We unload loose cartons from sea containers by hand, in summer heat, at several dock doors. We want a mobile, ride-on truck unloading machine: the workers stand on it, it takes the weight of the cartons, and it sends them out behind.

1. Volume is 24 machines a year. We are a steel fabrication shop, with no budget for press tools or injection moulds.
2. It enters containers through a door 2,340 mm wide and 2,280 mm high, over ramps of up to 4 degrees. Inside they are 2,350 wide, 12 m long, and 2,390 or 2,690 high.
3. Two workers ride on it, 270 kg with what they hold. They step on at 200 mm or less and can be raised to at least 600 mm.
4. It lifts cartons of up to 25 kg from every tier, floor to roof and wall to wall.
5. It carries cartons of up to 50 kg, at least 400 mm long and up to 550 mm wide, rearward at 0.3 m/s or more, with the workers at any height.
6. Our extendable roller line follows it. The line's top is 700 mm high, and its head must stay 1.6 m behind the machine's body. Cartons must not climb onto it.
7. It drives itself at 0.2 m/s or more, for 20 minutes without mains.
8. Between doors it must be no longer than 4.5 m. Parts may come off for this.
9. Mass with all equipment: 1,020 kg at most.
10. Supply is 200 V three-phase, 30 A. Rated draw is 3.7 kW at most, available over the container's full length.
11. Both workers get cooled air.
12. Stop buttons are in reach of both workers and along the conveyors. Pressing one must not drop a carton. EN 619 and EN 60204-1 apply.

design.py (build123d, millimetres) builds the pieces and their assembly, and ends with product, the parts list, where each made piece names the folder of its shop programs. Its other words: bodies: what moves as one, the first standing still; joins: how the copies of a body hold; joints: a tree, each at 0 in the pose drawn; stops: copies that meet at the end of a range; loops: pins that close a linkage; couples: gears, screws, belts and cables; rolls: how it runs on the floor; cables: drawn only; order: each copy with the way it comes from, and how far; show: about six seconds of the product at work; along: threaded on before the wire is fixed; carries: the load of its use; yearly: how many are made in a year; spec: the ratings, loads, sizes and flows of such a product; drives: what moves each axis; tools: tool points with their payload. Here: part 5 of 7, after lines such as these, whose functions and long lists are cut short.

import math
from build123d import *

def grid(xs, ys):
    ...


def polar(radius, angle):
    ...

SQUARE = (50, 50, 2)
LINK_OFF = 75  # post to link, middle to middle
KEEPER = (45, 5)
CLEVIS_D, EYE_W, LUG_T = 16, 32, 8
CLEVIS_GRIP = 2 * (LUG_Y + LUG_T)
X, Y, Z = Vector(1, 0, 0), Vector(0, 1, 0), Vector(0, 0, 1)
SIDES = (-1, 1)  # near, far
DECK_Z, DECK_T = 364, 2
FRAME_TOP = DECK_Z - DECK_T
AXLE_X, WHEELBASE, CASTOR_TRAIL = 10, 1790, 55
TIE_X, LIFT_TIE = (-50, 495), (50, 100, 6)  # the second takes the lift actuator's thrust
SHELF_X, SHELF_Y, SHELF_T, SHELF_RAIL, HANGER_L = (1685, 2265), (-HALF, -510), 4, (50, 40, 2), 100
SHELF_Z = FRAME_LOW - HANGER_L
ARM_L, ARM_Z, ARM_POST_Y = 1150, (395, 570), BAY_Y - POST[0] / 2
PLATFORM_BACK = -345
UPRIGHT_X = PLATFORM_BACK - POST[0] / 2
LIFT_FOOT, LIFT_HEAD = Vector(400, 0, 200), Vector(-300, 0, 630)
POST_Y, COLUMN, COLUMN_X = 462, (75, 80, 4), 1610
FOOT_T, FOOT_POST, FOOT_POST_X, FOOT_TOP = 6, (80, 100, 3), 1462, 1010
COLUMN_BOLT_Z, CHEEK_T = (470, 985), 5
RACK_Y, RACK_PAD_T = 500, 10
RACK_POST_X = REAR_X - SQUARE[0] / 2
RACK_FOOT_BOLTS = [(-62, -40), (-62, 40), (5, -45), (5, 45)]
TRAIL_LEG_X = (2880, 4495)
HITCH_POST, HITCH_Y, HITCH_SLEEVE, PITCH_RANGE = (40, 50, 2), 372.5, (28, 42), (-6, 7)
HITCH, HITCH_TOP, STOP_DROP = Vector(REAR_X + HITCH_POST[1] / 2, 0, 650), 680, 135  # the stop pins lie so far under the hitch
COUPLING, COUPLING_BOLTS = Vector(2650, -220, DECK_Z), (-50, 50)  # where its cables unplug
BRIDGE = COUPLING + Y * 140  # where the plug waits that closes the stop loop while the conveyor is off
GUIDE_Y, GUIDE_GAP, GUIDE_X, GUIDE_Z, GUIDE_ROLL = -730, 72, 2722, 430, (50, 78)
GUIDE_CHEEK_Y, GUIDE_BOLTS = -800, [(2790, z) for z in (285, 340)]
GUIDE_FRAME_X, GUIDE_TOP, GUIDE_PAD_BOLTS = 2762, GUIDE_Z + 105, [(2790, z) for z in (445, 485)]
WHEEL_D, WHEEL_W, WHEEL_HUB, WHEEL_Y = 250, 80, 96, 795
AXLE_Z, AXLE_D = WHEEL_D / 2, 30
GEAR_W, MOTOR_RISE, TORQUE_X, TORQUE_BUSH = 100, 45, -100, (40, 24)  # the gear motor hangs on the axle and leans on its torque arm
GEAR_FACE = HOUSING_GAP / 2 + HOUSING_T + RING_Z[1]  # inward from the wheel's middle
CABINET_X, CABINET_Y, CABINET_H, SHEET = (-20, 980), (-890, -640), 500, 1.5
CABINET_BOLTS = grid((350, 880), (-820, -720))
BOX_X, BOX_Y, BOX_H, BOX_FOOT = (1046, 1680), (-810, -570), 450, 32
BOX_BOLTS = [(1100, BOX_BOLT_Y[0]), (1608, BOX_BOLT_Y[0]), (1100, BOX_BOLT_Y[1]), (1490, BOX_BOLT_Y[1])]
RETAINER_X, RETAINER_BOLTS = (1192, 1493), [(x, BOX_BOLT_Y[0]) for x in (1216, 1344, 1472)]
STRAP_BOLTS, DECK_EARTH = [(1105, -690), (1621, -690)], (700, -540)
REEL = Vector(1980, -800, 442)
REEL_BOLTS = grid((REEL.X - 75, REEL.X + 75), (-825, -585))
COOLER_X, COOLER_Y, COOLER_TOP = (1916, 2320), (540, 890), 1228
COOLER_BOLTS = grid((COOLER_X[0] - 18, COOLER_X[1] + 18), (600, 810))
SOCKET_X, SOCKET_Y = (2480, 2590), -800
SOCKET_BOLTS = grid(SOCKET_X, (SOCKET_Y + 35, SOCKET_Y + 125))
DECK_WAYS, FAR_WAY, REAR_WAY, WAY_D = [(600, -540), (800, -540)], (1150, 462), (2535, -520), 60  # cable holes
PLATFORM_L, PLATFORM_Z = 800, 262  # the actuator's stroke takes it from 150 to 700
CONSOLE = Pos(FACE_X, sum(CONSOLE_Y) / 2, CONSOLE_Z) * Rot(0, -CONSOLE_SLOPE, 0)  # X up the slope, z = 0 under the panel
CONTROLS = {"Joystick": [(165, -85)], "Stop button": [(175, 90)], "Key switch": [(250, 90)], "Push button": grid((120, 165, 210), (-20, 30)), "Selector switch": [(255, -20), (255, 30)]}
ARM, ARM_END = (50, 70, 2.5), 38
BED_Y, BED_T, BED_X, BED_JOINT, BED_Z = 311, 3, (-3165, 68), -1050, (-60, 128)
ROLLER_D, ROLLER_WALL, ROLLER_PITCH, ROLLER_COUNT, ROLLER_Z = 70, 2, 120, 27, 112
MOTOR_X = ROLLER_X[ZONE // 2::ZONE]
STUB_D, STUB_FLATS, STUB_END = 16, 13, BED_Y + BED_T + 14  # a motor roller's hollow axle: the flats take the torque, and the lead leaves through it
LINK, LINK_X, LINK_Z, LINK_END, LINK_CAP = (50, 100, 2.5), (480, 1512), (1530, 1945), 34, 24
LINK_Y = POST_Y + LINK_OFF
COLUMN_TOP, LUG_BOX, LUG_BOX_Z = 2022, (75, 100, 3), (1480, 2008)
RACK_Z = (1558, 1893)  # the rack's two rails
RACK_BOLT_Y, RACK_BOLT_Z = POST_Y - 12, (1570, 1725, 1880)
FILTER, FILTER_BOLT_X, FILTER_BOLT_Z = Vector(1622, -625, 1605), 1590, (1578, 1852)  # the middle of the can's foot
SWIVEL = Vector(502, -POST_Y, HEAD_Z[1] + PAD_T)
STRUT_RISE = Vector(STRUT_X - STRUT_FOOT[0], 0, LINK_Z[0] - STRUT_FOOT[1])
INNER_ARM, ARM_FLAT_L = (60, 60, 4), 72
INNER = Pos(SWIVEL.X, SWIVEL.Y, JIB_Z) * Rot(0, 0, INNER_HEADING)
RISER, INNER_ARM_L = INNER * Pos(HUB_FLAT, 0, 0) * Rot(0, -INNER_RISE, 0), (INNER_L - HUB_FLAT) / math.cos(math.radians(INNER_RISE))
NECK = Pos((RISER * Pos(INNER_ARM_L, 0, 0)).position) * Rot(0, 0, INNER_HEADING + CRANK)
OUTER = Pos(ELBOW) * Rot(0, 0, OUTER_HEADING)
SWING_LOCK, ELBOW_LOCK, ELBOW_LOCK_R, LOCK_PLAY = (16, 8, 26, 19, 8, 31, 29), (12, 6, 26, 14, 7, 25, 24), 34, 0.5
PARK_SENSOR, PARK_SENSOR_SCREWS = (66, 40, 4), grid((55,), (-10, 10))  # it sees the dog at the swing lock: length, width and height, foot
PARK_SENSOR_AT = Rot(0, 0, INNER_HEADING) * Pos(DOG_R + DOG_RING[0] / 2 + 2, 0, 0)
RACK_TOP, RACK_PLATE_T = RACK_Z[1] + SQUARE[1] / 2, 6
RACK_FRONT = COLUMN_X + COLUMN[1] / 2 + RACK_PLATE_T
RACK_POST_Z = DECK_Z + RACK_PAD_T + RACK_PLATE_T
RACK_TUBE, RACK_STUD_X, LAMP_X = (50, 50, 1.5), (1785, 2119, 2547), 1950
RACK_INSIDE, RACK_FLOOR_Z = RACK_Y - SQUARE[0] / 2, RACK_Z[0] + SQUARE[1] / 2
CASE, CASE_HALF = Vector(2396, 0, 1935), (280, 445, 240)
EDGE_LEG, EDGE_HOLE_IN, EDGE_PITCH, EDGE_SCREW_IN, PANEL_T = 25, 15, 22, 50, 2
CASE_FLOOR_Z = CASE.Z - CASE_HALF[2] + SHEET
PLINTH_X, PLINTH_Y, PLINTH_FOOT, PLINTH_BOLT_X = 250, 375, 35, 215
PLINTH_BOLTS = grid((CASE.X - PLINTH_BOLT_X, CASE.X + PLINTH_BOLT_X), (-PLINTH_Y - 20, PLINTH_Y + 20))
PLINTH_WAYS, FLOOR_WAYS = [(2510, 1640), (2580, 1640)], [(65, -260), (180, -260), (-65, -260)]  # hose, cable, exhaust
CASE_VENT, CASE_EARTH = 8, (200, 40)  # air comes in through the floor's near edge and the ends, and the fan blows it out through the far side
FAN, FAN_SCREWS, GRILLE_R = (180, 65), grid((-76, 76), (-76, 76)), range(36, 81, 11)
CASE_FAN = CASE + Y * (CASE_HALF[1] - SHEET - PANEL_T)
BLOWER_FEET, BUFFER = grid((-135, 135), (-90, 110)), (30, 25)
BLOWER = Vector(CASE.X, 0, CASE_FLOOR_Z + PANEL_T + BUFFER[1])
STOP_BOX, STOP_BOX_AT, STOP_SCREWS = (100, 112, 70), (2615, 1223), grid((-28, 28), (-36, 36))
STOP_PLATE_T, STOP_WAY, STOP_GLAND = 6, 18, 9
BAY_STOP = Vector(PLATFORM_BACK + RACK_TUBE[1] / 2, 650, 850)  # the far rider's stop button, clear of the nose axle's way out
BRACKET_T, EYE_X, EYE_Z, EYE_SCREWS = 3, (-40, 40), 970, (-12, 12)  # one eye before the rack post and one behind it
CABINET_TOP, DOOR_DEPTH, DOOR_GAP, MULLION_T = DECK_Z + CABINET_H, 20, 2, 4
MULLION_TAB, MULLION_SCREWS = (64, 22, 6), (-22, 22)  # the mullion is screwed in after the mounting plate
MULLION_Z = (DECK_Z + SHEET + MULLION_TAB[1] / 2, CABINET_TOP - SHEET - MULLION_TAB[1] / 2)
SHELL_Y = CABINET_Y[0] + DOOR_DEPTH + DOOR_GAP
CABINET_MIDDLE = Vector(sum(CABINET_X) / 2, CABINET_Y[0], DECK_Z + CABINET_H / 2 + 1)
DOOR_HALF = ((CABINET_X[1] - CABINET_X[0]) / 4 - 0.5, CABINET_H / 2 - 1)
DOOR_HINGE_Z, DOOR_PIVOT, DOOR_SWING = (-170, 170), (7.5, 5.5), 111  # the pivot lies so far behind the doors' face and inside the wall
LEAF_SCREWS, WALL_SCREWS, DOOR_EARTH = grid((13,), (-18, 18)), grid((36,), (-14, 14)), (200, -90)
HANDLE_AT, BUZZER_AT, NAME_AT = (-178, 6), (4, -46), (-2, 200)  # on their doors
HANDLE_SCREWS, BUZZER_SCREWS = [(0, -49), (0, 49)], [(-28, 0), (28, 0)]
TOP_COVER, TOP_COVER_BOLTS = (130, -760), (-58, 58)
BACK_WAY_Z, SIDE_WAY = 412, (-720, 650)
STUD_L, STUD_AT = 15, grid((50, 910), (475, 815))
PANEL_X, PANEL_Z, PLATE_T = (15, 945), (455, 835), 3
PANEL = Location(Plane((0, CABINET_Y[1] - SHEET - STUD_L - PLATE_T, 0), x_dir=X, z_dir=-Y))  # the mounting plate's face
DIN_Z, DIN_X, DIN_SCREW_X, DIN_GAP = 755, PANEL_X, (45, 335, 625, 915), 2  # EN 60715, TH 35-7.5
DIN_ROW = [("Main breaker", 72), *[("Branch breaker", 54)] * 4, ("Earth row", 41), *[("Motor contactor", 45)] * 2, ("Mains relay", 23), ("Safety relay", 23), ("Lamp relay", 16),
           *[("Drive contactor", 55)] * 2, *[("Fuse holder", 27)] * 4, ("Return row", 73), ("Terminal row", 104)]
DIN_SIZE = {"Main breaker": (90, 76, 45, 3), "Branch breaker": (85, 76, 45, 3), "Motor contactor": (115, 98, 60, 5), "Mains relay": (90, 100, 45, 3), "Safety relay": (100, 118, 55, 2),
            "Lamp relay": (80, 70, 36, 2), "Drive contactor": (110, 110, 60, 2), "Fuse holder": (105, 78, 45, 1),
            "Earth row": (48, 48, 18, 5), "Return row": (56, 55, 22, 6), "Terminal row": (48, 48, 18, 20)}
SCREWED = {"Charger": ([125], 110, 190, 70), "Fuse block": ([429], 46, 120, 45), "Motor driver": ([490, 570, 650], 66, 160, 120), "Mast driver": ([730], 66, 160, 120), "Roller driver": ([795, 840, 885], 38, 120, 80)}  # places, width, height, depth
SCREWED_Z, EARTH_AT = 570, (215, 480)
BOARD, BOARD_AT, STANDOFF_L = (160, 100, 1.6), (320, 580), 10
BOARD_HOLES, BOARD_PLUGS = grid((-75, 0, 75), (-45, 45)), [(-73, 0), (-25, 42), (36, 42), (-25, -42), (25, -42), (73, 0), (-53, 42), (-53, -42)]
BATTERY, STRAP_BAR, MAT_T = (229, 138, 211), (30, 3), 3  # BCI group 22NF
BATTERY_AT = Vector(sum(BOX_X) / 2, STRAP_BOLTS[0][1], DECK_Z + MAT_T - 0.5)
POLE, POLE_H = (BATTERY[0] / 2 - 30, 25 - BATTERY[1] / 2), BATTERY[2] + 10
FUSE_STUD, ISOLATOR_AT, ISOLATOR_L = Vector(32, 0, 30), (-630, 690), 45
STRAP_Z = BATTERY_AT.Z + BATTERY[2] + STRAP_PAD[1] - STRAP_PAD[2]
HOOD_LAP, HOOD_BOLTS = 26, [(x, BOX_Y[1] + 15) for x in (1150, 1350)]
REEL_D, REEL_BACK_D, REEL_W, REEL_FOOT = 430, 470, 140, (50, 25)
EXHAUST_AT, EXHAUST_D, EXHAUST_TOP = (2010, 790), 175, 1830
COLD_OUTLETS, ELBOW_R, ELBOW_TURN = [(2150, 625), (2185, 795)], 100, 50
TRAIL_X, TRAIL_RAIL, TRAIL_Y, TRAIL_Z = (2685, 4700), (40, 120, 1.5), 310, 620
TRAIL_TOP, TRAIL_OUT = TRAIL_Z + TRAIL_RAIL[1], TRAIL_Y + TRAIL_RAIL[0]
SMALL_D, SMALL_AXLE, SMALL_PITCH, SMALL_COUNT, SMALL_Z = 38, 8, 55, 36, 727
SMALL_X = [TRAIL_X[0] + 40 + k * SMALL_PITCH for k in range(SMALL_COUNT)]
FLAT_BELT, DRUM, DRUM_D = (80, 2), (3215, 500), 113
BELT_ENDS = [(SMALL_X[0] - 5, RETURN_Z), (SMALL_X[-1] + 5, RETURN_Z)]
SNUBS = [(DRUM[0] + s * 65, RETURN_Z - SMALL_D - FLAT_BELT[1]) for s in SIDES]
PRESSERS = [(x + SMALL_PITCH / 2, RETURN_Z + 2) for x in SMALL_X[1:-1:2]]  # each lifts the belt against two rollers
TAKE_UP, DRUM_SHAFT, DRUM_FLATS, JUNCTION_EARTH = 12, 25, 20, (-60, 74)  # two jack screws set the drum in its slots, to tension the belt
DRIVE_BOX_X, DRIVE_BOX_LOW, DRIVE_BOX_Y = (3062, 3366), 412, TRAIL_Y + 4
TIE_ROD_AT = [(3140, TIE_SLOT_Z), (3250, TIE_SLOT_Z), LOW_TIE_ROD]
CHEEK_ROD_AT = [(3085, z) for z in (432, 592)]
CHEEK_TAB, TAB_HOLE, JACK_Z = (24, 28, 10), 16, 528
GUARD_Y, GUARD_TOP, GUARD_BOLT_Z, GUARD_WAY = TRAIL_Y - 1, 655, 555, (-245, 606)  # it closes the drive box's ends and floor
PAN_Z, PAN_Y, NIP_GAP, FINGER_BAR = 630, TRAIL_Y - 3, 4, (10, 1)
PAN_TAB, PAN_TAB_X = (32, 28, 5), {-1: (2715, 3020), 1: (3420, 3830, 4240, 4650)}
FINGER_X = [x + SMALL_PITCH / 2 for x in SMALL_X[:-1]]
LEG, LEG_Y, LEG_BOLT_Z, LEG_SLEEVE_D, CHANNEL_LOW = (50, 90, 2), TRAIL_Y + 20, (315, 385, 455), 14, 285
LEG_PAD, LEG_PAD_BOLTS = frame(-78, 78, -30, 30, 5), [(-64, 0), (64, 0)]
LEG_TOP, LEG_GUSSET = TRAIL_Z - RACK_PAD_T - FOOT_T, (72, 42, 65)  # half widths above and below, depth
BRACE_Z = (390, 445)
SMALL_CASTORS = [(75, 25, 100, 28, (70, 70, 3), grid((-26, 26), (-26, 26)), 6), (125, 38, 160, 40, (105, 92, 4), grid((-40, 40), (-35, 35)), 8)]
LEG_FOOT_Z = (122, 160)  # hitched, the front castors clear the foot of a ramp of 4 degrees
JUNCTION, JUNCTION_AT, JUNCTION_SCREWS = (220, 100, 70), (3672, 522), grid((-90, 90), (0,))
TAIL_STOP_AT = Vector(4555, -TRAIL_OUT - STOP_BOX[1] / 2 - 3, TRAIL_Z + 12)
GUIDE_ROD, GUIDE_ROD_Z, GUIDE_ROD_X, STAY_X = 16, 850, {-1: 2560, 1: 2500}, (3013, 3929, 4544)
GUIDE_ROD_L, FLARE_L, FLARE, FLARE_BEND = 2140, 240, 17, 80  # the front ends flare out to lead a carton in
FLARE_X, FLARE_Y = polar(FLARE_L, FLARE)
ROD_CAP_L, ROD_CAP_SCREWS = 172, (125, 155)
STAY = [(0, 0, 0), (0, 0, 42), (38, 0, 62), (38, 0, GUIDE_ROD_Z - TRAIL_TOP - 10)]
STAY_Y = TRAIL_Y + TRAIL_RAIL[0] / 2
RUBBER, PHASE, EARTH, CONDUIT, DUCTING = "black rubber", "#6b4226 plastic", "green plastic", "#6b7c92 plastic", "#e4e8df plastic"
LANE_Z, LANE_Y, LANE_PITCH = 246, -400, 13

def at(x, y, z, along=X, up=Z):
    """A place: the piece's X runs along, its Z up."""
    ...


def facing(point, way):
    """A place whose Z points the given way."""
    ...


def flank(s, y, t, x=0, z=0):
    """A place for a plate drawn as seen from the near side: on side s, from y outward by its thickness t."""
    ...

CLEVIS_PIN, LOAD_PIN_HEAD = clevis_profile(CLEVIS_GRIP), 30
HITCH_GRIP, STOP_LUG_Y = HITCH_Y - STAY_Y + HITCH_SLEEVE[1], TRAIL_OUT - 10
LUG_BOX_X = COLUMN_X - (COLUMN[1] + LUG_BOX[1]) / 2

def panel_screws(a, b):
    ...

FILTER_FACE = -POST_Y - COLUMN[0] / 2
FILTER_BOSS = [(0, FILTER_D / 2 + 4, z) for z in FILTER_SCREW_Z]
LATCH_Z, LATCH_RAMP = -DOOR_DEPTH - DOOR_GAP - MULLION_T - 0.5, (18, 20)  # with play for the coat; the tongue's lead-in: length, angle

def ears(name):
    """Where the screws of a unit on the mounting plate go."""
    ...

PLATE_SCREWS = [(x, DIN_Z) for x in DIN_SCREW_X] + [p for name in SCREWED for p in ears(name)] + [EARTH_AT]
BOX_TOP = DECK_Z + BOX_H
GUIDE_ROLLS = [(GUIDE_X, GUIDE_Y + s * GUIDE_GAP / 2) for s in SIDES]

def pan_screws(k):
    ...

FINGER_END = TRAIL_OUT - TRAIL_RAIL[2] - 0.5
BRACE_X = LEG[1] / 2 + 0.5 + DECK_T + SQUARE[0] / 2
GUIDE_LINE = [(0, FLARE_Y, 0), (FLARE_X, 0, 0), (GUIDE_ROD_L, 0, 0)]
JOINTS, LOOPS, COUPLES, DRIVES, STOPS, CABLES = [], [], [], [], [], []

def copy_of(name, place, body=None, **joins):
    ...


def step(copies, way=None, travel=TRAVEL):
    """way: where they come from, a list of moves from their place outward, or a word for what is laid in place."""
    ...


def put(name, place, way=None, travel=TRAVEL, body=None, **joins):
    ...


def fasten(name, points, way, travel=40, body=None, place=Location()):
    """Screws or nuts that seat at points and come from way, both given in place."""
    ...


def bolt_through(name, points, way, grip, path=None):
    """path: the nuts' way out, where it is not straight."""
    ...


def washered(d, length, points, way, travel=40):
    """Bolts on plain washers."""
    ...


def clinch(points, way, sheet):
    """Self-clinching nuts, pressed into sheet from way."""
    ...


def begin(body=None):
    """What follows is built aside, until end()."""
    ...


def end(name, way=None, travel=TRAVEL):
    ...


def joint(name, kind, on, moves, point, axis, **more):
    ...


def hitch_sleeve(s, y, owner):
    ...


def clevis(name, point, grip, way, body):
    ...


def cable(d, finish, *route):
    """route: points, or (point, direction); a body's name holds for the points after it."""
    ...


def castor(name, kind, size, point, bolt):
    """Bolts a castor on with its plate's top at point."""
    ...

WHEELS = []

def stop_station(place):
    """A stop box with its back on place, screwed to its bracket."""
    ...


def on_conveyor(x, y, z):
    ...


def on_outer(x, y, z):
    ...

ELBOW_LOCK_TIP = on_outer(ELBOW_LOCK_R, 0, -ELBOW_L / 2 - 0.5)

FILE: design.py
def build_rack():
    begin()
    rear = step([copy_of("Rack bar", at(RACK_POST_X, -RACK_INSIDE, z, Y)) for z in RACK_Z])
    rails = {}
    for s in SIDES:
        y, out = s * RACK_Y, Y * s
        post = put("Rack post", at(RACK_POST_X, y, RACK_POST_Z, Z, X), out, weld=rear)
        put("Rack foot", at(RACK_POST_X, y, RACK_POST_Z - RACK_PLATE_T), -Z, weld=post)
        put("Rack post cap", at(RACK_POST_X, y, RACK_TOP - DECK_T), Z, weld=post)
        rails[s] = [put("Rack rail", at(RACK_FRONT, y, z), -X, weld=post) for z in RACK_Z]
        put("Rack end plate", at(RACK_FRONT - (RACK_PLATE_T if s > 0 else 0), 0, sum(RACK_Z) / 2, out, X * s), -X, weld=rails[s])
        for x in RACK_STUD_X:
            put("Rack stud", at(x, y, RACK_Z[0] + RACK_TUBE[1] / 2, Z, X), out, weld=rails[s])
        put("Lamp pad", at(LAMP_X, y, RACK_TOP), Z, weld=rails[s][1])
        put("Stop bracket", flank(s, RACK_Y + SQUARE[0] / 2, STOP_PLATE_T, *STOP_BOX_AT), out, weld=post)
        put("Sensor tab", flank(s, RACK_INSIDE - BRACKET_T, BRACKET_T, RACK_POST_X, EYE_Z), -out, 40, weld=post)
    bars = [put("Rack bar", at(x, -RACK_INSIDE, RACK_Z[k], Y), Z, weld=[rails[s][k] for s in SIDES]) for x, k in ((RACK_STUD_X[1], 0), (RACK_STUD_X[2], 0), (LAMP_X, 1))]
    put("Rack floor", at(0, 0, RACK_FLOOR_Z), [Z * 10, X * 700], weld=[*bars[:2], rear[0]])
    end("rack", [Z * 5, X * 1200])
    for s, eye in zip(SIDES, ("Full sensor", "Reflector")):
        fasten("Bolt M8x14", [(RACK_POST_X + x, s * RACK_Y + y, RACK_POST_Z) for x, y in RACK_FOOT_BOLTS], Z)
        fasten("Bolt M8x16", [(RACK_FRONT, s * RACK_BOLT_Y, z) for z in RACK_BOLT_Z], X)
        put("Work lamp", at(LAMP_X, s * RACK_Y, RACK_TOP + RACK_PAD_T), Z)
        stop_station(facing((STOP_BOX_AT[0], s * (RACK_Y + SQUARE[0] / 2 + STOP_PLATE_T), STOP_BOX_AT[1]), Y * s))
        for x in EYE_X:
            place = facing((RACK_POST_X + x, s * (RACK_INSIDE - BRACKET_T), EYE_Z), Y * -s)
            put(eye, place, Y * -s, 60)
            fasten("Button screw M5x10", [(0, y, -BRACKET_T) for y in EYE_SCREWS], -Z, 20, place=place)

    begin()
    put("Filter bracket", Pos(0, FILTER_FACE, FILTER.Z))
    step([copy_of(f"Filter {part}", Pos(FILTER)) for part in ("can", "lid", "element")], -Y)
    fasten("Bolt M8x12", [FILTER + Vector(p) + Y * BRACKET_T for p in FILTER_BOSS], Y)
    end("filter", -Y)
    fasten("Bolt M8x12", [(FILTER_BOLT_X, FILTER_FACE - BRACKET_T, z) for z in FILTER_BOLT_Z], -Y, 250)

def build_vacuum_source():
    axes, foot_z = (X, Y, Z), RACK_FLOOR_Z + SHEET
    begin()
    floor = put("Case floor", at(CASE.X, 0, CASE_FLOOR_Z))
    sides = [put("Near plinth side", at(CASE.X, -PLINTH_Y, foot_z), -Z, weld=floor), put("Far plinth side", at(CASE.X, PLINTH_Y, foot_z, -X), -Z, weld=floor)]
    for s in SIDES:
        put("Plinth end", at(CASE.X + s * (PLINTH_X - DECK_T), 0, foot_z, Y * s, X * s), -Z, weld=[floor, *sides])
    stud = Pos(CASE.X + CASE_EARTH[0], CASE_EARTH[1], CASE_FLOOR_Z + PANEL_T)
    put("Case stud", stud, Z, 30, weld=floor)
    step([copy_of("Cable ring", Pos(CASE.X + x, y, CASE_FLOOR_Z)) for x, y in FLOOR_WAYS], Z, 20)
    step([copy_of("Cable ring", facing((x, -PLINTH_Y, z), Y)) for x, z in PLINTH_WAYS], -Y, 20)
    put("Cable ring", facing((CASE.X + FLOOR_WAYS[2][0], PLINTH_Y, PLINTH_WAYS[0][1]), -Y), Y, 20)
    clinch([(CASE.X + u, v, CASE_FLOOR_Z + PANEL_T) for u, v in panel_screws(*CASE_HALF[:2])], Z, floor)
    fasten("Bolt M6x10", [(0, 0, STUD_L)], Z, place=stud)
    fasten("Blower mount", [(x, y, -BUFFER[1]) for x, y in BLOWER_FEET], Z, place=Pos(BLOWER))
    fasten("Bolt M6x10", [(x, y, -BUFFER[1] - PANEL_T) for x, y in BLOWER_FEET], -Z, 130, place=Pos(BLOWER))
    put("Blower", Pos(BLOWER), Z)
    fasten("Bolt M6x12", [(x, y, 4) for x, y in BLOWER_FEET], Z, place=Pos(BLOWER))
    faces = [("Case end", 0, 1, 2, s) for s in SIDES] + [("Case side", 1, 0, 2, -1), ("Vented case side", 1, 0, 2, 1), ("Case lid", 2, 0, 1, 1), (None, 2, 0, 1, -1)]
    for name, n, a, b, s in faces[:-1]:
        inward = axes[a].cross(axes[b]).dot(axes[n]) * s < 0
        inside = CASE + axes[n] * (s * (CASE_HALF[n] - SHEET - PANEL_T))
        begin()
        panel = put(name, at(*(inside + axes[n] * (s * PANEL_T * inward)), axes[a], axes[a].cross(axes[b])))
        clinch([inside + axes[a] * u + axes[b] * v for u, v in panel_screws(CASE_HALF[a], CASE_HALF[b])], axes[n] * -s, panel)
        if name == "Vented case side":
            fan = facing(CASE_FAN, -Y)
            step([copy_of("Case fan", fan), copy_of("Fan rotor", fan, "case fan")], -Y, 80)
            fasten("Button screw M5x10", [(x, y, -PANEL_T) for x, y in FAN_SCREWS], -Z, 20, place=fan)
            joint("case fan", "hinge", "chassis", "case fan", CASE_FAN, Y)
        end(f"{panel} with its nuts", axes[n] * s, 100)
    for name, b, c in (("Upright", 0, 1), ("Short", 1, 2), ("Long", 0, 2)):
        for i, k in grid(SIDES, SIDES):
            corner = CASE + axes[b] * (i * CASE_HALF[b]) + axes[c] * (k * CASE_HALF[c])
            put("Low case edge" if (name, k) == ("Short", -1) else f"{name} case edge", at(*corner, axes[b].cross(axes[c]) * (i * k), axes[c] * -k), axes[b] * i, 60)
    for name, n, a, b, s in faces:
        out, lift = axes[n] * s, SHEET if n == 1 else 0
        if lift:
            corners = [(CASE + Vector(i * CASE_HALF[0], s * CASE_HALF[1], k * CASE_HALF[2]), X * -i if i * k * s < 0 else Z * -k) for i, k in grid(SIDES, SIDES)]
            step([copy_of("Case corner", at(*point, along, out)) for point, along in corners], out, 20)
        fasten("Button screw M5x8", [CASE + out * (CASE_HALF[n] + lift) + axes[a] * u + axes[b] * v for u, v in panel_screws(CASE_HALF[a], CASE_HALF[b])], out, 15)
    end("vacuum source", Z, 500)
    bolt_through("Bolt M6x12", [(x, y, RACK_FLOOR_Z) for x, y in PLINTH_BOLTS], -Z, SHEET + DECK_T)


def on_panel(x, z, out=0):
    return (PANEL * Pos(x, z, out)).position


def door_face(s):
    return at(CABINET_X[s > 0] - s * DOOR_HALF[0], CABINET_Y[0], CABINET_MIDDLE.Z, X, -Y)


DIN_AT = {}


def build_cabinet():
    begin()
    shell = put("Cabinet shell", Location())
    put("Cabinet front side", at(CABINET_X[0], 0, 0, Y, X), -X, weld=shell)
    put("Cabinet rear side", at(CABINET_X[1] - SHEET, 0, 0, Y, X), X, weld=shell)
    for x, z in STUD_AT:
        put("Plate stud", facing((x, CABINET_Y[1] - SHEET, z), -Y), -Y, weld=shell)
    for z in MULLION_Z:
        put("Mullion tab", at(CABINET_MIDDLE.X, SHELL_Y + MULLION_T + MULLION_TAB[2], z, X, -Y), -Y, 30, weld=shell)
    for x, y in DECK_WAYS:
        put("Cable ring", facing((x, CABINET_Y[1] + 0.25, BACK_WAY_Z), -Y), Y, 20)
    put("Cable ring", facing((CABINET_X[1] + 0.25, *SIDE_WAY), -X), X, 20)
    put("Top cover", at(*TOP_COVER, CABINET_TOP), Z, 20)
    bolt_through("Button screw M6x12", [(TOP_COVER[0] + x, TOP_COVER[1], CABINET_TOP + BRACKET_T) for x in TOP_COVER_BOLTS], Z, BRACKET_T + SHEET, [-Z * 20, -Y * 200])
    eye = Pos(*TOP_COVER, CABINET_TOP + BRACKET_T)
    put("Roof sensor", eye, Z, 60)
    fasten("Button screw M5x10", [(0, y, -BRACKET_T) for y in EYE_SCREWS], -Z, 20, place=eye)

    begin()
    sheet = put("Mounting plate", PANEL * Pos(0, 0, -PLATE_T))
    clinch([on_panel(x, z, -PLATE_T) for x, z in PLATE_SCREWS], Y, sheet)
    rail = put("Hat rail", PANEL * Pos(0, DIN_Z, 0), -Y, 30)
    fasten("Button screw M5x8", [(x, DIN_Z, 1) for x in DIN_SCREW_X], Z, place=PANEL)
    x = DIN_X[0] + 10
    for name, width in DIN_ROW:
        DIN_AT.setdefault(name, []).append(x + width / 2)
        put(name, PANEL * Pos(x + width / 2, DIN_Z, 0), -Y, 140, snap=rail)
        x += width + DIN_GAP
    for name, (places, *size) in SCREWED.items():
        step([copy_of(name, PANEL * Pos(x, SCREWED_Z, 0)) for x in places], -Y, 140)
        fasten("Button screw M5x8", [(x, z, DECK_T) for x, z in ears(name)], Z, 140, place=PANEL)
    fasten("Button screw M5x8", [(*EARTH_AT, 0)], Z, place=PANEL)
    board = PANEL * Pos(*BOARD_AT, STANDOFF_L)
    fasten("Board pillar", [(x, y, -STANDOFF_L) for x, y in BOARD_HOLES], Z, place=board)
    put("Control board", board, -Y, 140)
    fasten("Cap screw M3x6", [(x, y, BOARD[2]) for x, y in BOARD_HOLES], Z, place=board)
    end("mounting plate", -Y)
    fasten("Bolt M6x12", [(x, z, 0) for x, z in STUD_AT], Z, 250, place=PANEL)
    mullion = put("Mullion", at(CABINET_MIDDLE.X, SHELL_Y + MULLION_T, 0, X, -Y), -Y, 30)
    fasten("Button screw M5x10", [(CABINET_MIDDLE.X + x, SHELL_Y, z) for x, z in grid(MULLION_SCREWS, MULLION_Z)], -Y)
    end("cabinet", -Y)
    bolt_through("Bolt M6x12", [(x, y, DECK_Z + SHEET) for x, y in CABINET_BOLTS], Z, SHEET + DECK_T, [-Z * 110, -Y * 250])

    catches = {}
    for s, wall, name in zip(SIDES, CABINET_X, ("left door", "right door")):
        places = [at(wall - s * SHEET, CABINET_Y[0], CABINET_MIDDLE.Z + z, Y, X * -s) for z in DOOR_HINGE_Z]
        hinges = [step([copy_of("Door hinge", place), copy_of("Hinge leaf", place, name)], -Y, 60)[0] for place in places]
        face = door_face(s)
        begin(name)
        leaf = put(name.capitalize(), face)
        put("Plate stud", face * at(s * DOOR_EARTH[0], DOOR_EARTH[1], -SHEET, X, -Z), Y, 30, weld=leaf)
        fasten("Bolt M6x10", [(s * DOOR_EARTH[0], DOOR_EARTH[1], -SHEET - STUD_L)], -Z, place=face)
        if s < 0:
            catches["lip"] = put("Door lip", at(CABINET_MIDDLE.X, SHELL_Y, CABINET_MIDDLE.Z, X, -Y), Y, 30, weld=leaf)
            put("Name plate", face * Pos(NAME_AT), -Y, 20, glue=leaf)
        else:
            lock = face * Pos(HANDLE_AT)
            handle = step([copy_of("Door handle", lock), copy_of("Handle spindle", lock, "door latch")], -Y, 40)
            put("Buzzer", face * Pos(BUZZER_AT), -Y, 40)
            for middle, screws in ((HANDLE_AT, HANDLE_SCREWS), (BUZZER_AT, BUZZER_SCREWS)):
                fasten("Cap screw M4x6", [(x, y, -SHEET) for x, y in screws], -Z, place=face * Pos(middle))
            catches["tongue"] = put("Latch tongue", lock * Pos(0, 0, LATCH_Z - BRACKET_T), Y, 20, "door latch")
            fasten("Button screw M5x10", [(0, 0, LATCH_Z - BRACKET_T)], -Z, body="door latch", place=lock)
        end(name, [X * (s * 16), -Y * 100])
        for place in places:
            fasten("Button screw M5x8", [(x, y, -SHEET) for x, y in WALL_SCREWS], -Z, 15, place=place)
            fasten("Button screw M5x8", [(x, y, -SHEET) for x, y in LEAF_SCREWS], -Z, 15, name, place)
        catches[name] = leaf, (places[0] * Pos(DOOR_PIVOT[0], 0, DOOR_PIVOT[1])).position
        STOPS.append({"joint": name, "at": DOOR_SWING, "between": [leaf, hinges[0]]})
    right, lip = catches["right door"][0], catches["lip"]
    joint("right door", "hinge", "chassis", "right door", catches["right door"][1], Z, range=[0, DOOR_SWING], after={"door latch": 90}, holds_by=[catches["tongue"], mullion])
    joint("door latch", "hinge", "right door", "door latch", lock.position, Y, range=[0, 90], holds_by=handle)
    joint("left door", "hinge", "chassis", "left door", catches["left door"][1], -Z, range=[0, DOOR_SWING], after={"door latch": 90, "right door": 90}, holds_by=[lip, right])
    STOPS.append({"joint": "right door", "at": 0, "between": [right, lip]})


POLES = [BATTERY_AT + Vector(s * BATTERY[0] / 2 + k * POLE[0], POLE[1], POLE_H) for s, k in grid(SIDES, SIDES)]  # from minus to plus
ISOLATOR = facing((BOX_X[1] - SHEET, *ISOLATOR_AT), X)


def build_supply():
    for point in (*DECK_WAYS, FAR_WAY, REAR_WAY, (REAR_WAY[0], -REAR_WAY[1])):
        put("Cable ring", Pos(*point, FRAME_TOP), Z, 20)
    fasten("Bolt M6x10", [(*DECK_EARTH, DECK_Z + STUD_L)], Z)
    begin()
    back = put("Box back", Location())
    for name, x, way in (("Box end", BOX_X[0], -X), ("Box rear end", BOX_X[1] - SHEET, X)):
        put(name, at(x, 0, 0, Y, X), way, weld=back)
    put("Cable ring", facing((BOX_X[0] - 0.25, *SIDE_WAY), X), -X, 20)
    put("Battery isolator", ISOLATOR, -X, 60)
    put("Panel nut", ISOLATOR * Pos(0, 0, SHEET), X, 40)
    end("battery box", [Z * 25, -Y * 400])
    put("Battery mat", Pos(BATTERY_AT.X, BATTERY_AT.Y, DECK_Z), Z, glue="Near deck-1")
    for s in SIDES:
        put("Battery", Pos(BATTERY_AT + X * (s * BATTERY[0] / 2)), [Z * 25, -Y * 300])
    begin()
    strap = put("Battery strap", Pos(BATTERY_AT.X, BATTERY_AT.Y, DECK_Z))
    put("Strap pad", Pos(BATTERY_AT.X, BATTERY_AT.Y, STRAP_Z), -Z, 250, glue=strap)
    end("battery strap", [Z * 25, -Y * 300])
    bolt_through("Bolt M6x16", [(x, y, DECK_Z + STRAP_BAR[1]) for x, y in STRAP_BOLTS], Z, STRAP_BAR[1] + DECK_T, [-Z * 20, X * 40, -Z * 300])
    put("Battery fuse", Pos(POLES[3]), Z)
    fasten("Bolt M6x12", [POLES[3] + Z * 3], Z, 300)
    fasten("Bolt M6x8", POLES[:3], Z, 300)
    put("Box front", Location(), -Y)
    put("Box retainer", Location(), -Y)
    bolt_through("Bolt M6x12", [(x, y, DECK_Z + SHEET) for x, y in BOX_BOLTS], Z, SHEET + DECK_T)
    bolt_through("Bolt M6x16", [(x, y, DECK_Z + SHEET + BRACKET_T) for x, y in RETAINER_BOLTS], Z, SHEET + BRACKET_T + DECK_T)
    bolt_through("Button screw M6x12", [(x, y, BOX_TOP) for x, y in HOOD_BOLTS], Z, 2 * SHEET)

    place = at(*REEL, X, -Y)
    parts = step([copy_of("Reel stand", place), copy_of("Reel drum", place, "reel drum"), copy_of("Reel coil", place, "reel drum")], -Y)
    for x, y in REEL_BOLTS:
        put("Bolt M8x40", Pos(x, y, SHELF_Z + REEL_FOOT[1]), [Z * 45, -Y * 200] if y < REEL.Y else [Z * 600])
    fasten("Lock nut M8", [(x, y, SHELF_Z - SHELF_T) for x, y in REEL_BOLTS], -Z, 60)
    joint("cable reel", "hinge", "chassis", "reel drum", REEL, Y, holds_by=parts[:2])
    begin()
    shelf = put("Guide shelf", Pos(0, 0, GUIDE_Z - LUG_T))
    eye = put("Guide frame", at(GUIDE_FRAME_X, 0, 0, Y, X), Z, weld=shelf)
    put("Guide pad", at(0, GUIDE_CHEEK_Y + RACK_PAD_T, 0, X, -Y), Z, weld=[shelf, eye])
    put("Guide cheek", at(0, GUIDE_CHEEK_Y, 0, X, -Y), -Y)
    fasten("Bolt M8x16", [(x, GUIDE_CHEEK_Y - FOOT_T, z) for x, z in GUIDE_PAD_BOLTS], -Y)
    for k, (x, y) in enumerate(GUIDE_ROLLS, 1):
        put("Guide sleeve", Pos(x, y, GUIDE_Z), Z, 100)
        put("Guide roller", Pos(x, y, GUIDE_Z + 2.2), Z, 100, f"guide roller {k}")
        put("Guide washer", Pos(x, y, GUIDE_Z + GUIDE_ROLL[1] + 2.5), Z, 30)
        fasten("Bolt M8x90", [(x, y, GUIDE_Z + GUIDE_ROLL[1] + 2.5 + SHEET)], Z, 100)
        joint(f"guide roller {k}", "hinge", "chassis", f"guide roller {k}", (x, y, GUIDE_Z + GUIDE_ROLL[1] / 2), Z)
    end("cable guide", -Y)
    fasten("Bolt M8x16", [(x, GUIDE_CHEEK_Y - FOOT_T, z) for x, z in GUIDE_BOLTS], -Y)
    for x in SOCKET_X:
        step([copy_of(name, Pos(x, SOCKET_Y, DECK_Z)) for name in ("Deck socket", "Deck plug")], Z)
    bolt_through("Bolt M6x16", [(x, y, DECK_Z + 4) for x, y in SOCKET_BOLTS], Z, 4 + DECK_T)
    for point, names in ((COUPLING, ("Hitch socket", "Hitch plug")), (BRIDGE, ("Plug holder", "Bridging plug"))):
        step([copy_of(name, Pos(point)) for name in names], X)
        bolt_through("Bolt M6x16", [point + Vector(0, y, 4) for y in COUPLING_BOLTS], Z, 4 + DECK_T)
    cable(2, "stainless steel", (COUPLING + Vector(22, 25, 20), X), (BRIDGE + Vector(60, -60, 8), Y), (BRIDGE + Vector(22, 0, 70), -X))

    exhaust = Pos(*EXHAUST_AT, COOLER_TOP)
    step([copy_of("Cooler", Location()), copy_of("Exhaust collar", exhaust), copy_of("Exhaust duct", exhaust), *[copy_of("Cold elbow", Pos(x, y, COOLER_TOP)) for x, y in COLD_OUTLETS]], Y)
    bolt_through("Bolt M6x16", [(x, y, DECK_Z + 3) for x, y in COOLER_BOLTS], Z, 3 + DECK_T)


def trailing_side(s):
    """One rail with what is welded to it. Gives its stays and its stop lug."""
    out = Y * s
    rail = put("Far trailing rail" if s > 0 else "Trailing rail", at(TRAIL_X[0], s * STAY_Y, TRAIL_Z + TRAIL_RAIL[1] / 2))
    hitch_sleeve(s, STAY_Y, rail)
    stop = put("Stop lug", flank(s, STOP_LUG_Y, FOOT_T, HITCH.X, HITCH.Z), -Z, weld=rail)
    cheek = put("Drive cheek", flank(s, DRIVE_BOX_Y, BRACKET_T), -Z, weld=rail)
    put("Cheek tab", at(DRUM[0], s * DRIVE_BOX_Y, JACK_Z, X * -s), -out, 40, weld=cheek)
    for k, x in zip(SIDES, DRIVE_BOX_X):
        put("Cheek tab", at(x - k * (SHEET + CHEEK_TAB[2]), s * DRIVE_BOX_Y, GUARD_BOLT_Z, Z * (s * k), X * k), -out, 40, weld=cheek)
    for x in TRAIL_LEG_X:
        put("Leg pad", at(x, s * LEG_Y, TRAIL_Z - RACK_PAD_T), -Z, weld=rail)
    step([copy_of("Pan tab", at(x, s * TRAIL_Y, PAN_Z - PAN_TAB[2], X * -s), weld=rail) for x in PAN_TAB_X[-1] + PAN_TAB_X[1]], -out, 40)
    if s < 0:
        bracket = put("Junction bracket", flank(s, DRIVE_BOX_Y, BRACKET_T, *JUNCTION_AT), -Z, weld=rail)
        put("Earth boss", TRAIL_EARTH, out, 30, weld=bracket)
        put("Tail stop bracket", Pos(TAIL_STOP_AT - Z * STOP_PLATE_T), out, weld=rail)
    places = [at(x - STAY[-1][0], s * STAY_Y, TRAIL_TOP) for x in STAY_X]
    stays = [put("Stay", place, Z, weld=put("Stay foot", place, Z, weld=rail)) for place in places]
    jack = Vector(DRUM[0], s * (DRIVE_BOX_Y - TAB_HOLE), 0)
    begin()
    fasten("Bolt M8x40", [jack + Z * (DRUM[1] + DRUM_SHAFT / 2 + 40)], Z)
    fasten("Thin nut M8", [jack + Z * (JACK_Z + CHEEK_TAB[2] + 4)], -Z)
    end(f"jack screw of {cheek}", Z, 30)
    return stays, stop


TRAIL_EARTH = facing((JUNCTION_AT[0] + JUNCTION_EARTH[0], -DRIVE_BOX_Y - BRACKET_T, JUNCTION_AT[1] + JUNCTION_EARTH[1]), -Y)


def build_trailing_conveyor():
    stays, stops = {}, {}
    begin("trailing")
    begin()
    stays[-1], stops[-1] = trailing_side(-1)
    end("near trailing side")
    drum_at = Vector(DRUM[0], 0, DRUM[1])
    drive = step([copy_of("Drum core", facing(drum_at, Y)), copy_of("Drum shell", facing(drum_at, Y), "drum")], Y, 100)
    joint("trailing pitch", "hinge", "chassis", "trailing", HITCH, Y, range=list(PITCH_RANGE))  # its weight keeps the rear castors on the ground
    STOPS.extend({"joint": "trailing pitch", "at": angle, "between": [stops[-1], "Pitch stop-1"]} for angle in PITCH_RANGE)
    joint("trailing drum", "hinge", "trailing", "drum", drum_at, Y)
    DRIVES.append({"joint": "trailing drum", "by": drive, "rated": 16, "peak": 30, "speed": 360})
    wheels = []
    for k, (x, z) in enumerate([(x, SMALL_Z) for x in SMALL_X] + SNUBS + BELT_ENDS + PRESSERS, 1):
        body, place, kind = f"small roller {k}", facing((x, 0, z), Y), "Return" if (x, z) in SNUBS + BELT_ENDS else "Small"
        wheels.append((body, step([copy_of(f"{kind} axle", place), copy_of(f"{kind} roller", place, body)], Y, 100)[1]))
        joint(body, "hinge", "trailing", body, (x, 0, z), Y)
    belt = put("Flat belt", Location(), "threaded")
    for k, (body, shell) in enumerate(wheels):
        if k not in (0, SMALL_COUNT - 1):  # the first and the last roller run free
            COUPLES.append({"follows": body, "drive": "trailing drum", "between": [shell, drive[1]], "belt": belt, "crossed": k < SMALL_COUNT + len(SNUBS)})
    step([copy_of("Tie rod", facing((x, 0, z), Y)) for x, z in TIE_ROD_AT], Y, 100)
    step([copy_of("Cheek rod", facing((x, 0, z), Y)) for x, z in CHEEK_ROD_AT], Y, 100)
    step([copy_of("Finger bar", facing((x, -FINGER_END, SMALL_Z), Y)) for x in FINGER_X], Y, 100)
    begin()
    stays[1], stops[1] = trailing_side(1)
    end("far trailing side", Y, 100)
    for s in SIDES:
        y = s * (DRIVE_BOX_Y + BRACKET_T)
        put("Drum washer", facing(drum_at + Y * y, Y * s), Y * s, 20)
        fasten("Bolt M10x25", [drum_at + Y * (y + s * KEEPER[1])], Y * s)
        washered(8, 16, [(x, y, z) for x, z in TIE_ROD_AT], Y * s)
        fasten("Button screw M6x12", [(x, y, z) for x, z in CHEEK_ROD_AT], Y * s)
    put("Drum guard", Location(), -Z)
    for k, x in zip(SIDES, DRIVE_BOX_X):
        fasten("Bolt M8x12", [(x, s * (DRIVE_BOX_Y - TAB_HOLE), GUARD_BOLT_Z) for s in SIDES], X * k)
        put("Cable ring", facing((x + k * 0.25, *GUARD_WAY), X * -k), X * k, 20)
    for k, name in zip(SIDES, ("Front pan", "Tail pan")):
        begin()
        clinch([(x, y, PAN_Z + SHEET) for x, y in pan_screws(k)], Z, put(name, Location()))
        end(name.lower(), X * k, abs(TRAIL_X[k > 0] - DRIVE_BOX_X[k > 0]) + 20)
        fasten("Button screw M5x10", [(x, y, PAN_Z - PAN_TAB[2]) for x, y in pan_screws(k)], -Z, 20)
    place = facing((JUNCTION_AT[0], -DRIVE_BOX_Y - BRACKET_T, JUNCTION_AT[1]), -Y)
    put("Junction box", place, -Y, 120)
    fasten("Button screw M5x10", [(x, y, -BRACKET_T) for x, y in JUNCTION_SCREWS], -Z, 20, place=place)
    fasten("Bolt M6x10", [(0, 0, STUD_L)], Z, place=TRAIL_EARTH)
    stop_station(Pos(TAIL_STOP_AT))

    for k, (end_name, x) in enumerate(zip(("Front", "Rear"), TRAIL_LEG_X)):
        begin()
        brace = put("Leg brace", at(x + BRACE_X * (1 - 2 * k), 5 - LEG_Y - LEG[0] / 2, BRACE_Z[k], Y))
        for s, side in zip(SIDES, ("near", "far")):
            y = s * LEG_Y
            channel = put("Leg channel", at(x, y, 0, X * -s), Y * s, 100, weld=brace)
            top = put("Leg top", at(x, y, LEG_TOP), Z, weld=channel)
            put("Leg gusset", flank(s, LEG_Y + LEG[0] / 2 + DECK_T, DECK_T, x, LEG_TOP), Y * s, 40, weld=[channel, top])
            begin()
            post = put(f"{end_name} leg", at(x, y, LEG_FOOT_Z[k] + LUG_T, Z, X))
            put(f"{end_name} leg foot", at(x, y, LEG_FOOT_Z[k]), -Z, weld=post)
            for z in LEG_BOLT_Z:
                put("Leg sleeve", facing((x, y - LEG[0] / 2, z), Y), Y, 60, weld=post)
            wheel = castor(f"{end_name.lower()} {side} leg castor", f"{end_name} castor", SMALL_CASTORS[k], (x, y, LEG_FOOT_Z[k]), ("Bolt M6x10", "Bolt M8x12")[k])
            WHEELS.extend([wheel] * k)
            end(f"{end_name} {side} leg", -Z)
            fasten("Bolt M8x65", [(x, y + s * (LEG[0] / 2 + DECK_T), z) for z in LEG_BOLT_Z], Y * s, 80)
            fasten("Lock nut M8", [(x, y - s * LEG[0] / 2, z) for z in LEG_BOLT_Z], Y * -s, 20)
        end(f"{end_name} trestle", -Z)
        fasten("Bolt M8x14", [(x + a, s * LEG_Y, LEG_TOP) for s in SIDES for a, b in LEG_PAD_BOLTS], -Z, 100)
    for s in SIDES:
        clamps = [put("Rod clamp", Pos(x, s * STAY_Y, GUIDE_ROD_Z), Z, 60, clamp=stay) for x, stay in zip(STAY_X, stays[s])]
        place = at(GUIDE_ROD_X[s], s * STAY_Y, GUIDE_ROD_Z, X, Z * s)
        bar = put("Guide rod", place, -X, GUIDE_ROD_L, clamp=clamps)
        tip = place * facing(GUIDE_LINE[0], (FLARE_X, -FLARE_Y, 0))
        put("Rod cap", at(*tip.position, -Z, tip.z_axis.direction), -tip.z_axis.direction, ROD_CAP_L + 20, press=bar)
    end("trailing conveyor", [Z * 45, X * 500])
    for s in SIDES:
        clevis("Hitch pin", HITCH + Y * (s * (HITCH_Y + STAY_Y) / 2), HITCH_GRIP, Y * s, "chassis")


def terminal(name, k=0, row=-1, shift=0):
    """A screw terminal of a unit on the hat rail; row: -1 below, 1 above."""
    height, depth = DIN_SIZE[name][:2]
    return on_panel(DIN_AT[name][k] + shift, DIN_Z + row * (height / 2 - 7), depth - 14)


def poles(name, k=0, row=-1):
    """All terminals of one row of a unit, from the front of the machine."""
    count = DIN_SIZE[name][3]
    return [terminal(name, k, row, dict(DIN_ROW)[name] * ((n + 0.5) / count - 0.5)) for n in range(count)]


def socket(name, k=0, row=-1):
    """A plug socket of a unit screwed to the mounting plate; row: -1, 0 or 1 from below."""
    places, width, height, depth = SCREWED[name]
    return on_panel(places[k] - width / 2 + 10, SCREWED_Z + row * (height / 2 - 21), depth - 8)


def bow(a, b, out=155):
    """The way from a to b in front of the units."""
    run = Vector(b.X - a.X, 0, b.Z - a.Z)
    shares = (0.5,) if run.length < 100 else (35 / run.length, 1 - 35 / run.length)
    return [(Vector(a.X, PANEL.position.Y - out, a.Z) + run * share, run) for share in shares]


def jumper(d, finish, a, b, out=155):
    cable(d, finish, (a, -Y), *bow(a, b, out), (b, Y))


def phases(d, starts, goals):
    """Three single cores, one for each phase."""
    for n, a, b in zip(range(3), starts, goals):
        jumper(d, PHASE, a, b, 125 + 9 * n)


def stripped(cores, mouth):
    """The cores (diameter, finish, terminal) of a cable whose sheath ends at mouth, pointing up."""
    for d, finish, pole in cores:
        cable(d, finish, (pole, -Y), (on_panel(pole.X, pole.Z, 110), -Y), *(bow(pole, Vector(mouth[0], 0, pole.Z), 165) if abs(mouth[0] - pole.X) > 70 else []), (mouth, -Z))


def leaving(start, k, u, v, down=True):
    """From a terminal out through the cabinet's back, at (u, v) in hole k, and down through the deck."""
    x, y, z = DECK_WAYS[k][0] + u, DECK_WAYS[k][1] + v, BACK_WAY_Z + v
    front, way = -842 + v / 2, X * math.copysign(1, x - start.X)
    route = [(start, -Y), ((start.X, front, start.Z - 50), -Z)] + [((start.X, front, z + 70), -Z)] * (start.Z > 650)
    if abs(x - start.X) > 130:
        route += [(Vector(start.X, front, z) + way * 60, way), (Vector(x, front, z) - way * 55, way)]
    return route + [((x, -775, z), Y), ((x, CABINET_Y[1] + 15, z), Y)] + [((x, y, FRAME_TOP - 12), -Z)] * down


def leaving_mains(name, k, earth, d, *way):
    """A four-core cable from the three phases of a unit and from one earth terminal; d: its cores' diameter."""
    lives = poles(name, k)[:3]
    route = leaving(lives[1], *way)[1:]
    stripped([*[(d, PHASE, pole) for pole in lives], (d, EARTH, poles("Earth row")[earth])], route[0][0])
    return route


def lane(n, end_x):
    """The run to the rear, tied under the outriggers."""
    return [((x, LANE_Y - n * LANE_PITCH, LANE_Z), X) for x in (930, end_x)]


def rising(s, u, v):
    """Up through the rear deck on side s."""
    x, y = REAR_WAY[0] + u, -s * REAR_WAY[1] + v
    return [((x, y, FRAME_TOP - 15), Z), ((x, y, DECK_Z + 12), Z)]


def crossing(x):
    return [((x, -300, LANE_Z - 12), Y), ((x, 330, LANE_Z - 12), Y)]


def on_reel(radius, angle, out):
    x, z = polar(radius, angle)
    return REEL + Vector(x, -out, z)


HEADERS = [on_panel(BOARD_AT[0] + x, BOARD_AT[1] + y, STANDOFF_L + BOARD[2] + 9) for x, y in BOARD_PLUGS]  # the tops of the board's plug headers

def wire_cabinet():
    control, earths, minus = poles("Terminal row", 0, 1), poles("Earth row", 0, 1), poles("Return row") + poles("Return row", 0, 1)
    feeders = [poles("Main breaker", 0, 1), *[poles("Branch breaker", k, 1) for k in range(4)]]
    for a, b in zip(feeders, feeders[1:]):
        phases(7, a, b)
    for k in range(2):
        phases(6, poles("Branch breaker", k), poles("Motor contactor", k, 1))
    phases(4, poles("Branch breaker", 3), poles("Mains relay", 0, 1))
    cable(10, RUBBER, leaving_mains("Branch breaker", 3, 1, 3, 0, 0, 0)[0], (on_panel(200, 615, 165), -X), (socket("Charger", 0, 1), Y))
    jumper(7, "red plastic", socket("Charger", 0, 0), terminal("Fuse holder", 1, 1))
    jumper(7, "black plastic", socket("Charger"), minus[0])
    jumper(7, EARTH, on_panel(*EARTH_AT, 3), earths[0])
    jumper(9, "red plastic", terminal("Fuse holder", 0, 1), terminal("Drive contactor", 0, 1, 14))
    jumper(9, "red plastic", terminal("Drive contactor", 0, -1, -14), terminal("Drive contactor", 1, -1, 14))
    jumper(9, "red plastic", terminal("Drive contactor", 1, 1, 14), socket("Fuse block", 0, 1))
    for start, goal in ((terminal("Fuse holder"), 2), (terminal("Drive contactor", 1, -1, 14), 3)):
        jumper(9, "red plastic", start, terminal("Fuse holder", goal))
    jumper(4, "red plastic", terminal("Fuse holder", 2, 1), control[0])
    for goal in (HEADERS[0], terminal("Lamp relay", 0, 1, 4), terminal("Safety relay", 0, 1, 3), poles("Mains relay")[2]):  # behind the key switch
        jumper(4, "red plastic", control[1], goal)
    for goal in (HEADERS[0], terminal("Safety relay", 0, 1, 9)):
        jumper(3, "black plastic", minus[6], goal)
    jumper(3, "blue plastic", terminal("Safety relay", 0, 1, -3), terminal("Drive contactor", 0, 1, -14))
    jumper(3, "blue plastic", control[2], terminal("Drive contactor", 1, 1, -14))  # behind the enable button
    for n, pole in enumerate(control[3:10]):  # both stop channels out and back, the reset, and the feeds of the enable button and of the selectors' start contacts
        jumper(3, "blue plastic", pole, terminal("Safety relay", 0, -1, 3 * n - 9))
    for k in range(2):  # no-volt release: mains relay, the selector's run contact, then its start contact or the contactor's holding contact, and the coil
        feed, hold, coil = control[10 + 3 * k:13 + 3 * k]
        jumper(3, "blue plastic", poles("Mains relay")[k], feed)
        jumper(3, "blue plastic", hold, poles("Motor contactor", k, 1)[3])
        for goal in poles("Motor contactor", k)[3:]:
            jumper(3, "blue plastic", coil, goal)
    jumper(3, "blue plastic", poles("Motor contactor", 1)[3], HEADERS[2])
    jumper(3, "black plastic", poles("Motor contactor", 0, 1)[4], minus[7])
    jumper(3, "blue plastic", poles("Motor contactor", 1, 1)[4], terminal("Safety relay", 0, 1, -6))
    jumper(5, "blue plastic", HEADERS[3], terminal("Safety relay", 0, 1, -9))
    jumper(5, "blue plastic", HEADERS[1], terminal("Safety relay"))
    jumper(5, "blue plastic", HEADERS[4], terminal("Lamp relay", 0, 1, -4))
    for n, (name, k) in enumerate([*grid(["Motor driver"], range(3)), ("Mast driver", 0)]):
        jumper(7, "red plastic", socket("Fuse block", 0, -(n % 2)) + Z * (7 if n < 2 else -7), socket(name, k, 1) + Z * 6)
        jumper(7, "black plastic", minus[1 + n], socket(name, k, 1) - Z * 6)
        jumper(3, "grey plastic", HEADERS[5], socket(name, k, 0))
        if n > 1:
            jumper(4, "grey plastic", HEADERS[6], socket(name, k, 0) + Z * 8)
    for k in range(len(MOTOR_X)):
        jumper(4, "red plastic", terminal("Fuse holder", 3, 1), socket("Roller driver", k, 1) + Z * 6)
        jumper(4, "black plastic", minus[8 + k], socket("Roller driver", k, 1) - Z * 6)
        jumper(3, "grey plastic", HEADERS[5], socket("Roller driver", k, 0))

    front = CABINET_Y[0] + 45
    cable(7, EARTH, *leaving(earths[2], 0, 20, 0, down=False), ((DECK_EARTH[0] - 6, DECK_EARTH[1], DECK_Z + STUD_L + 2), X))
    for s, name in zip(SIDES, ("left door", "right door")):
        stud, hinge_x = (door_face(s) * Pos(s * DOOR_EARTH[0], DOOR_EARTH[1], -SHEET - STUD_L)).position, CABINET_X[s > 0] - s * 35
        start = [(earths[4], -Y), (earths[4] - Y * 75, -Y), (earths[4] + Vector(60, -135, -20), X)] if s > 0 else [(on_panel(*EARTH_AT, 3), -Y)]
        cable(4, EARTH, *start, ((hinge_x - s * 30, -800, 420 if s < 0 else 680), X * s), ((hinge_x, front, 590), -Z), name, (stud + Y * 4, X * -s))
    buzzer = (door_face(1) * Pos(BUZZER_AT)).position
    cable(5, "grey plastic", (HEADERS[4], -Y), ((400, -835, 535), X), ((880, -835, 535), X), ((945, front, 600), Z), "right door", ((900, -872, 660), -X), (buzzer + Y * 25 + X * 40, -X), (buzzer, -Y))

    cable(10, "black plastic", (POLES[1], Z), (POLES[1] + Vector(30, 0, 32), X), (POLES[2], -Z))
    studs = [(ISOLATOR * Pos(0, s * 14, -ISOLATOR_L - 12)).position for s in SIDES]
    cable(10, "red plastic", (POLES[3] + FUSE_STUD, Z), (studs[0] + Vector(-55, -45, 0), Y), (studs[0], X))
    leads = [([(studs[1], -X), (studs[1] - X * 80, -X)], "red plastic", 12, terminal("Fuse holder")),
             ([(studs[0], -X), (studs[0] + Vector(-80, 8, 0), -X)], "red plastic", 0, terminal("Fuse holder", 1)),  # the charger's, on the battery's side of the isolator
             ([(POLES[0], Z)], "black plastic", -12, minus[5])]
    for start, finish, dz, goal in leads:
        y, z = SIDE_WAY[0], SIDE_WAY[1] + dz
        cable(10, finish, *start, ((POLES[0].X - 50, y - 4, z), -X), ((BOX_X[0], y, z), -X), ((CABINET_X[1], y, z), -X), ((goal.X + 50, -790, z + 40), -X), (goal, Y))


def wire_drives():
    for k, s in enumerate(SIDES):
        y = s * (WHEEL_Y - GEAR_FACE + 7)
        over = [((620, -400, LANE_Z - 12), Y), ((620, 480, LANE_Z - 12), Y)] if s > 0 else []
        cable(14, RUBBER, *leaving(socket("Motor driver", k), 0, 10 * s, -10), *over, (560, s * 620, 225), ((440, y, AXLE_Z + MOTOR_RISE), -X), ((AXLE_X + 335, y, AXLE_Z + MOTOR_RISE), -X))
        foot = [((1230, s * POST_Y, 400), X), ((1312, s * POST_Y, 475), Z), "far mast actuator" if s > 0 else "mast actuator", ((1284, s * POST_Y, 563), STRUT_RISE)]
        if s < 0:
            cable(8, RUBBER, *leaving(socket("Mast driver"), 1, 18, 8, down=False), ((960, -520, DECK_Z + 6), X), *foot)
        else:
            cable(8, RUBBER, *leaving(socket("Mast driver") + Z * 9, 1, 18, -6), *crossing(880), ((1050, FAR_WAY[1], LANE_Z), X), ((*FAR_WAY, FRAME_TOP), Z), *foot)
    cable(14, RUBBER, *leaving(socket("Motor driver", 2), 0, -10, 10), ((585, -400, LANE_Z - 4), Y), (560, -230, 250), ((450, -130, 298), -X), "lift actuator", ((392, -48, 295), Y))
    for n, x in enumerate(MOTOR_X):
        y, z = -BED_Y - 20, ROLLER_Z - 30 - 10 * n
        cable(5, RUBBER, *leaving(socket("Roller driver", n), 1, 6 * n - 6, 21), *lane(n * 0.45, 2050), ((2150, LANE_Y - 6 * n, 380), Z), "conveyor", (on_conveyor(-300 + 8 * n, y, -30), Z),
              *[(on_conveyor(u, y, z), -X) for u in sorted({MOTOR_X[0] + 80, x + 80}, reverse=True)], (on_conveyor(x + 16, -STUB_END - 16, ROLLER_Z), -X), (on_conveyor(x, -STUB_END, ROLLER_Z), Y))

    arm_y, up, along = LINK_OFF - ARM_POST_Y + ARM[0] / 2 + 7, CONSOLE.z_axis.direction, CONSOLE.x_axis.direction
    (stick,), (stop,), (key,), buttons, selectors = ([(CONSOLE * Pos(x, y, DECK_T - 45)).position for x, y in places] for places in CONTROLS.values())
    cores = poles("Terminal row")[:16]
    second = leaving(cores[8], 0, 0, 19)[1:]
    stripped([(2.5, "grey plastic", pole) for pole in cores], second[0][0])
    for d, start, off, back in ((10, leaving(HEADERS[2], 0, 10, 10), 0, stick), (12, second, 11, stop)):
        run = [Vector(p) + Z * off for p in ((650, -400, LANE_Z - 6), (680, -190, 245), (600, arm_y, ARM_Z[0]), (-200, arm_y, ARM_Z[0]), (-300, -182, sum(ARM_Z) / 2), (-325, -420, 520), (-328, -640, 640))]
        cable(d, RUBBER, *start, (run[0], Y), run[1], ((690 + off, arm_y, 330), Z), "near lower arm", (run[2], -X), (run[3], -X), "platform", (run[4], -Y), *run[5:],
              *[((UPRIGHT_X, CONSOLE.position.Y + off, z), Z) for z in (780, 890)], (back - along * 50 - up * 35, along), (back, up))
    for chain in ([stick, *[buttons[k] for k in (2, 0, 1, 3)]], [stop, key, *selectors[::-1], buttons[4], buttons[5]]):
        for a, b in zip(chain, chain[1:]):
            cable(5, "grey plastic", "platform", (a, -up), ((a + b) / 2 - up * 25, b - a), (b, up))
    x, y = PLATFORM_BACK + 5, CONSOLE.position.Y + 25
    cable(7, RUBBER, "platform", (stop, -up), (stop - along * 50 - up * 47, -along), *[((UPRIGHT_X, y, z), -Z) for z in (880, 780)], ((x, y + 20, 630), -Z), ((x, y + 20, 330), -Z),
          *[((x, v, PLATFORM_Z - 22), Y) for v in (y + 100, BAY_STOP.Y - 80)], ((x, BAY_STOP.Y, 330), Z), ((BAY_STOP.X, BAY_STOP.Y, 540), Z), (BAY_STOP - Z * STOP_GLAND, Z))


def wire_sensors():
    cable(5, RUBBER, *leaving(HEADERS[6], 0, -20, 0), ((565, -400, LANE_Z - 16), Y), ((550, -240, 170), (0, 1, -1)), ((TIE_X[1], -190, 145), -X),
          (LIFT_FOOT - Y * (CLEVIS_GRIP / 2 + LOAD_PIN_HEAD), Y))
    cable(5, RUBBER, (HEADERS[6], -Y), ((315, -856, 650), Z), ((TOP_COVER[0], -850, 770), Z), ((*TOP_COVER, CABINET_TOP + BRACKET_T), Z))  # the roof sensor's

    # Both park sensors, in series: along the near upper link, round the swivel in a loop, and under the inner arm
    sensor, ahead = (Pos(SWIVEL) * PARK_SENSOR_AT * Pos(PARK_SENSOR[1], 0, 25)).position, INNER.x_axis.direction
    link_y, top = 14 - LINK_Y, LINK_Z[1] + LINK[1] / 2 + 3
    climb = [(FOOT_POST[0] / 2 + CHEEK_T, z) for z in (430, FOOT_TOP)] + [(COLUMN[0] / 2, z) for z in (FOOT_TOP + 90, COLUMN_TOP - 60)]
    cable(5, RUBBER, *leaving(HEADERS[7], 0, 0, -20, down=False), ((720, -470, DECK_Z + 4), (1, 1, 0)), *[((x, -385, DECK_Z + 4), X) for x in (900, 1570)],
          *[((COLUMN_X + 28, y + 3 - POST_Y, z), Z) for y, z in climb], ((COLUMN_X - 40, 42 - POST_Y, COLUMN_TOP), -X), ((LUG_BOX_X - 20, -POST_Y, COLUMN_TOP + 15), (-1, -1, 0)),
          "near upper link", *[((x, link_y, top), -X) for x in (1400, 660)],
          "head", ((605, -POST_Y, 2055), Y), ((590, -340, 2095), (-0.4, 1, 0)), (sensor + ahead * 45 + X * 35, -X), (sensor + X * 6, -ahead))
    under, arm = -INNER_ARM[1] / 2 - 3, RISER.x_axis.direction
    plug = ELBOW_LOCK_TIP - Z * (ELBOW_LOCK[2] + ELBOW_LOCK[4] / 2) + OUTER.y_axis.direction * -8
    cable(4, RUBBER, "head", (sensor - X * 6, ahead), (sensor + Vector(-110, 50, -45), -X), (sensor + Vector(-190, -70, -60), -Y),
          "inner arm", ((RISER * Pos(115, 70, under)).position, INNER.y_axis.direction * -1), *[((RISER * Pos(x, 0, under)).position, arm) for x in (190, INNER_ARM_L - 40)],
          ((NECK * Pos(70, -10, under)).position, NECK.x_axis.direction), "outer arm", (on_outer(-45, -75, -125), OUTER.x_axis.direction), (plug, OUTER.y_axis.direction))
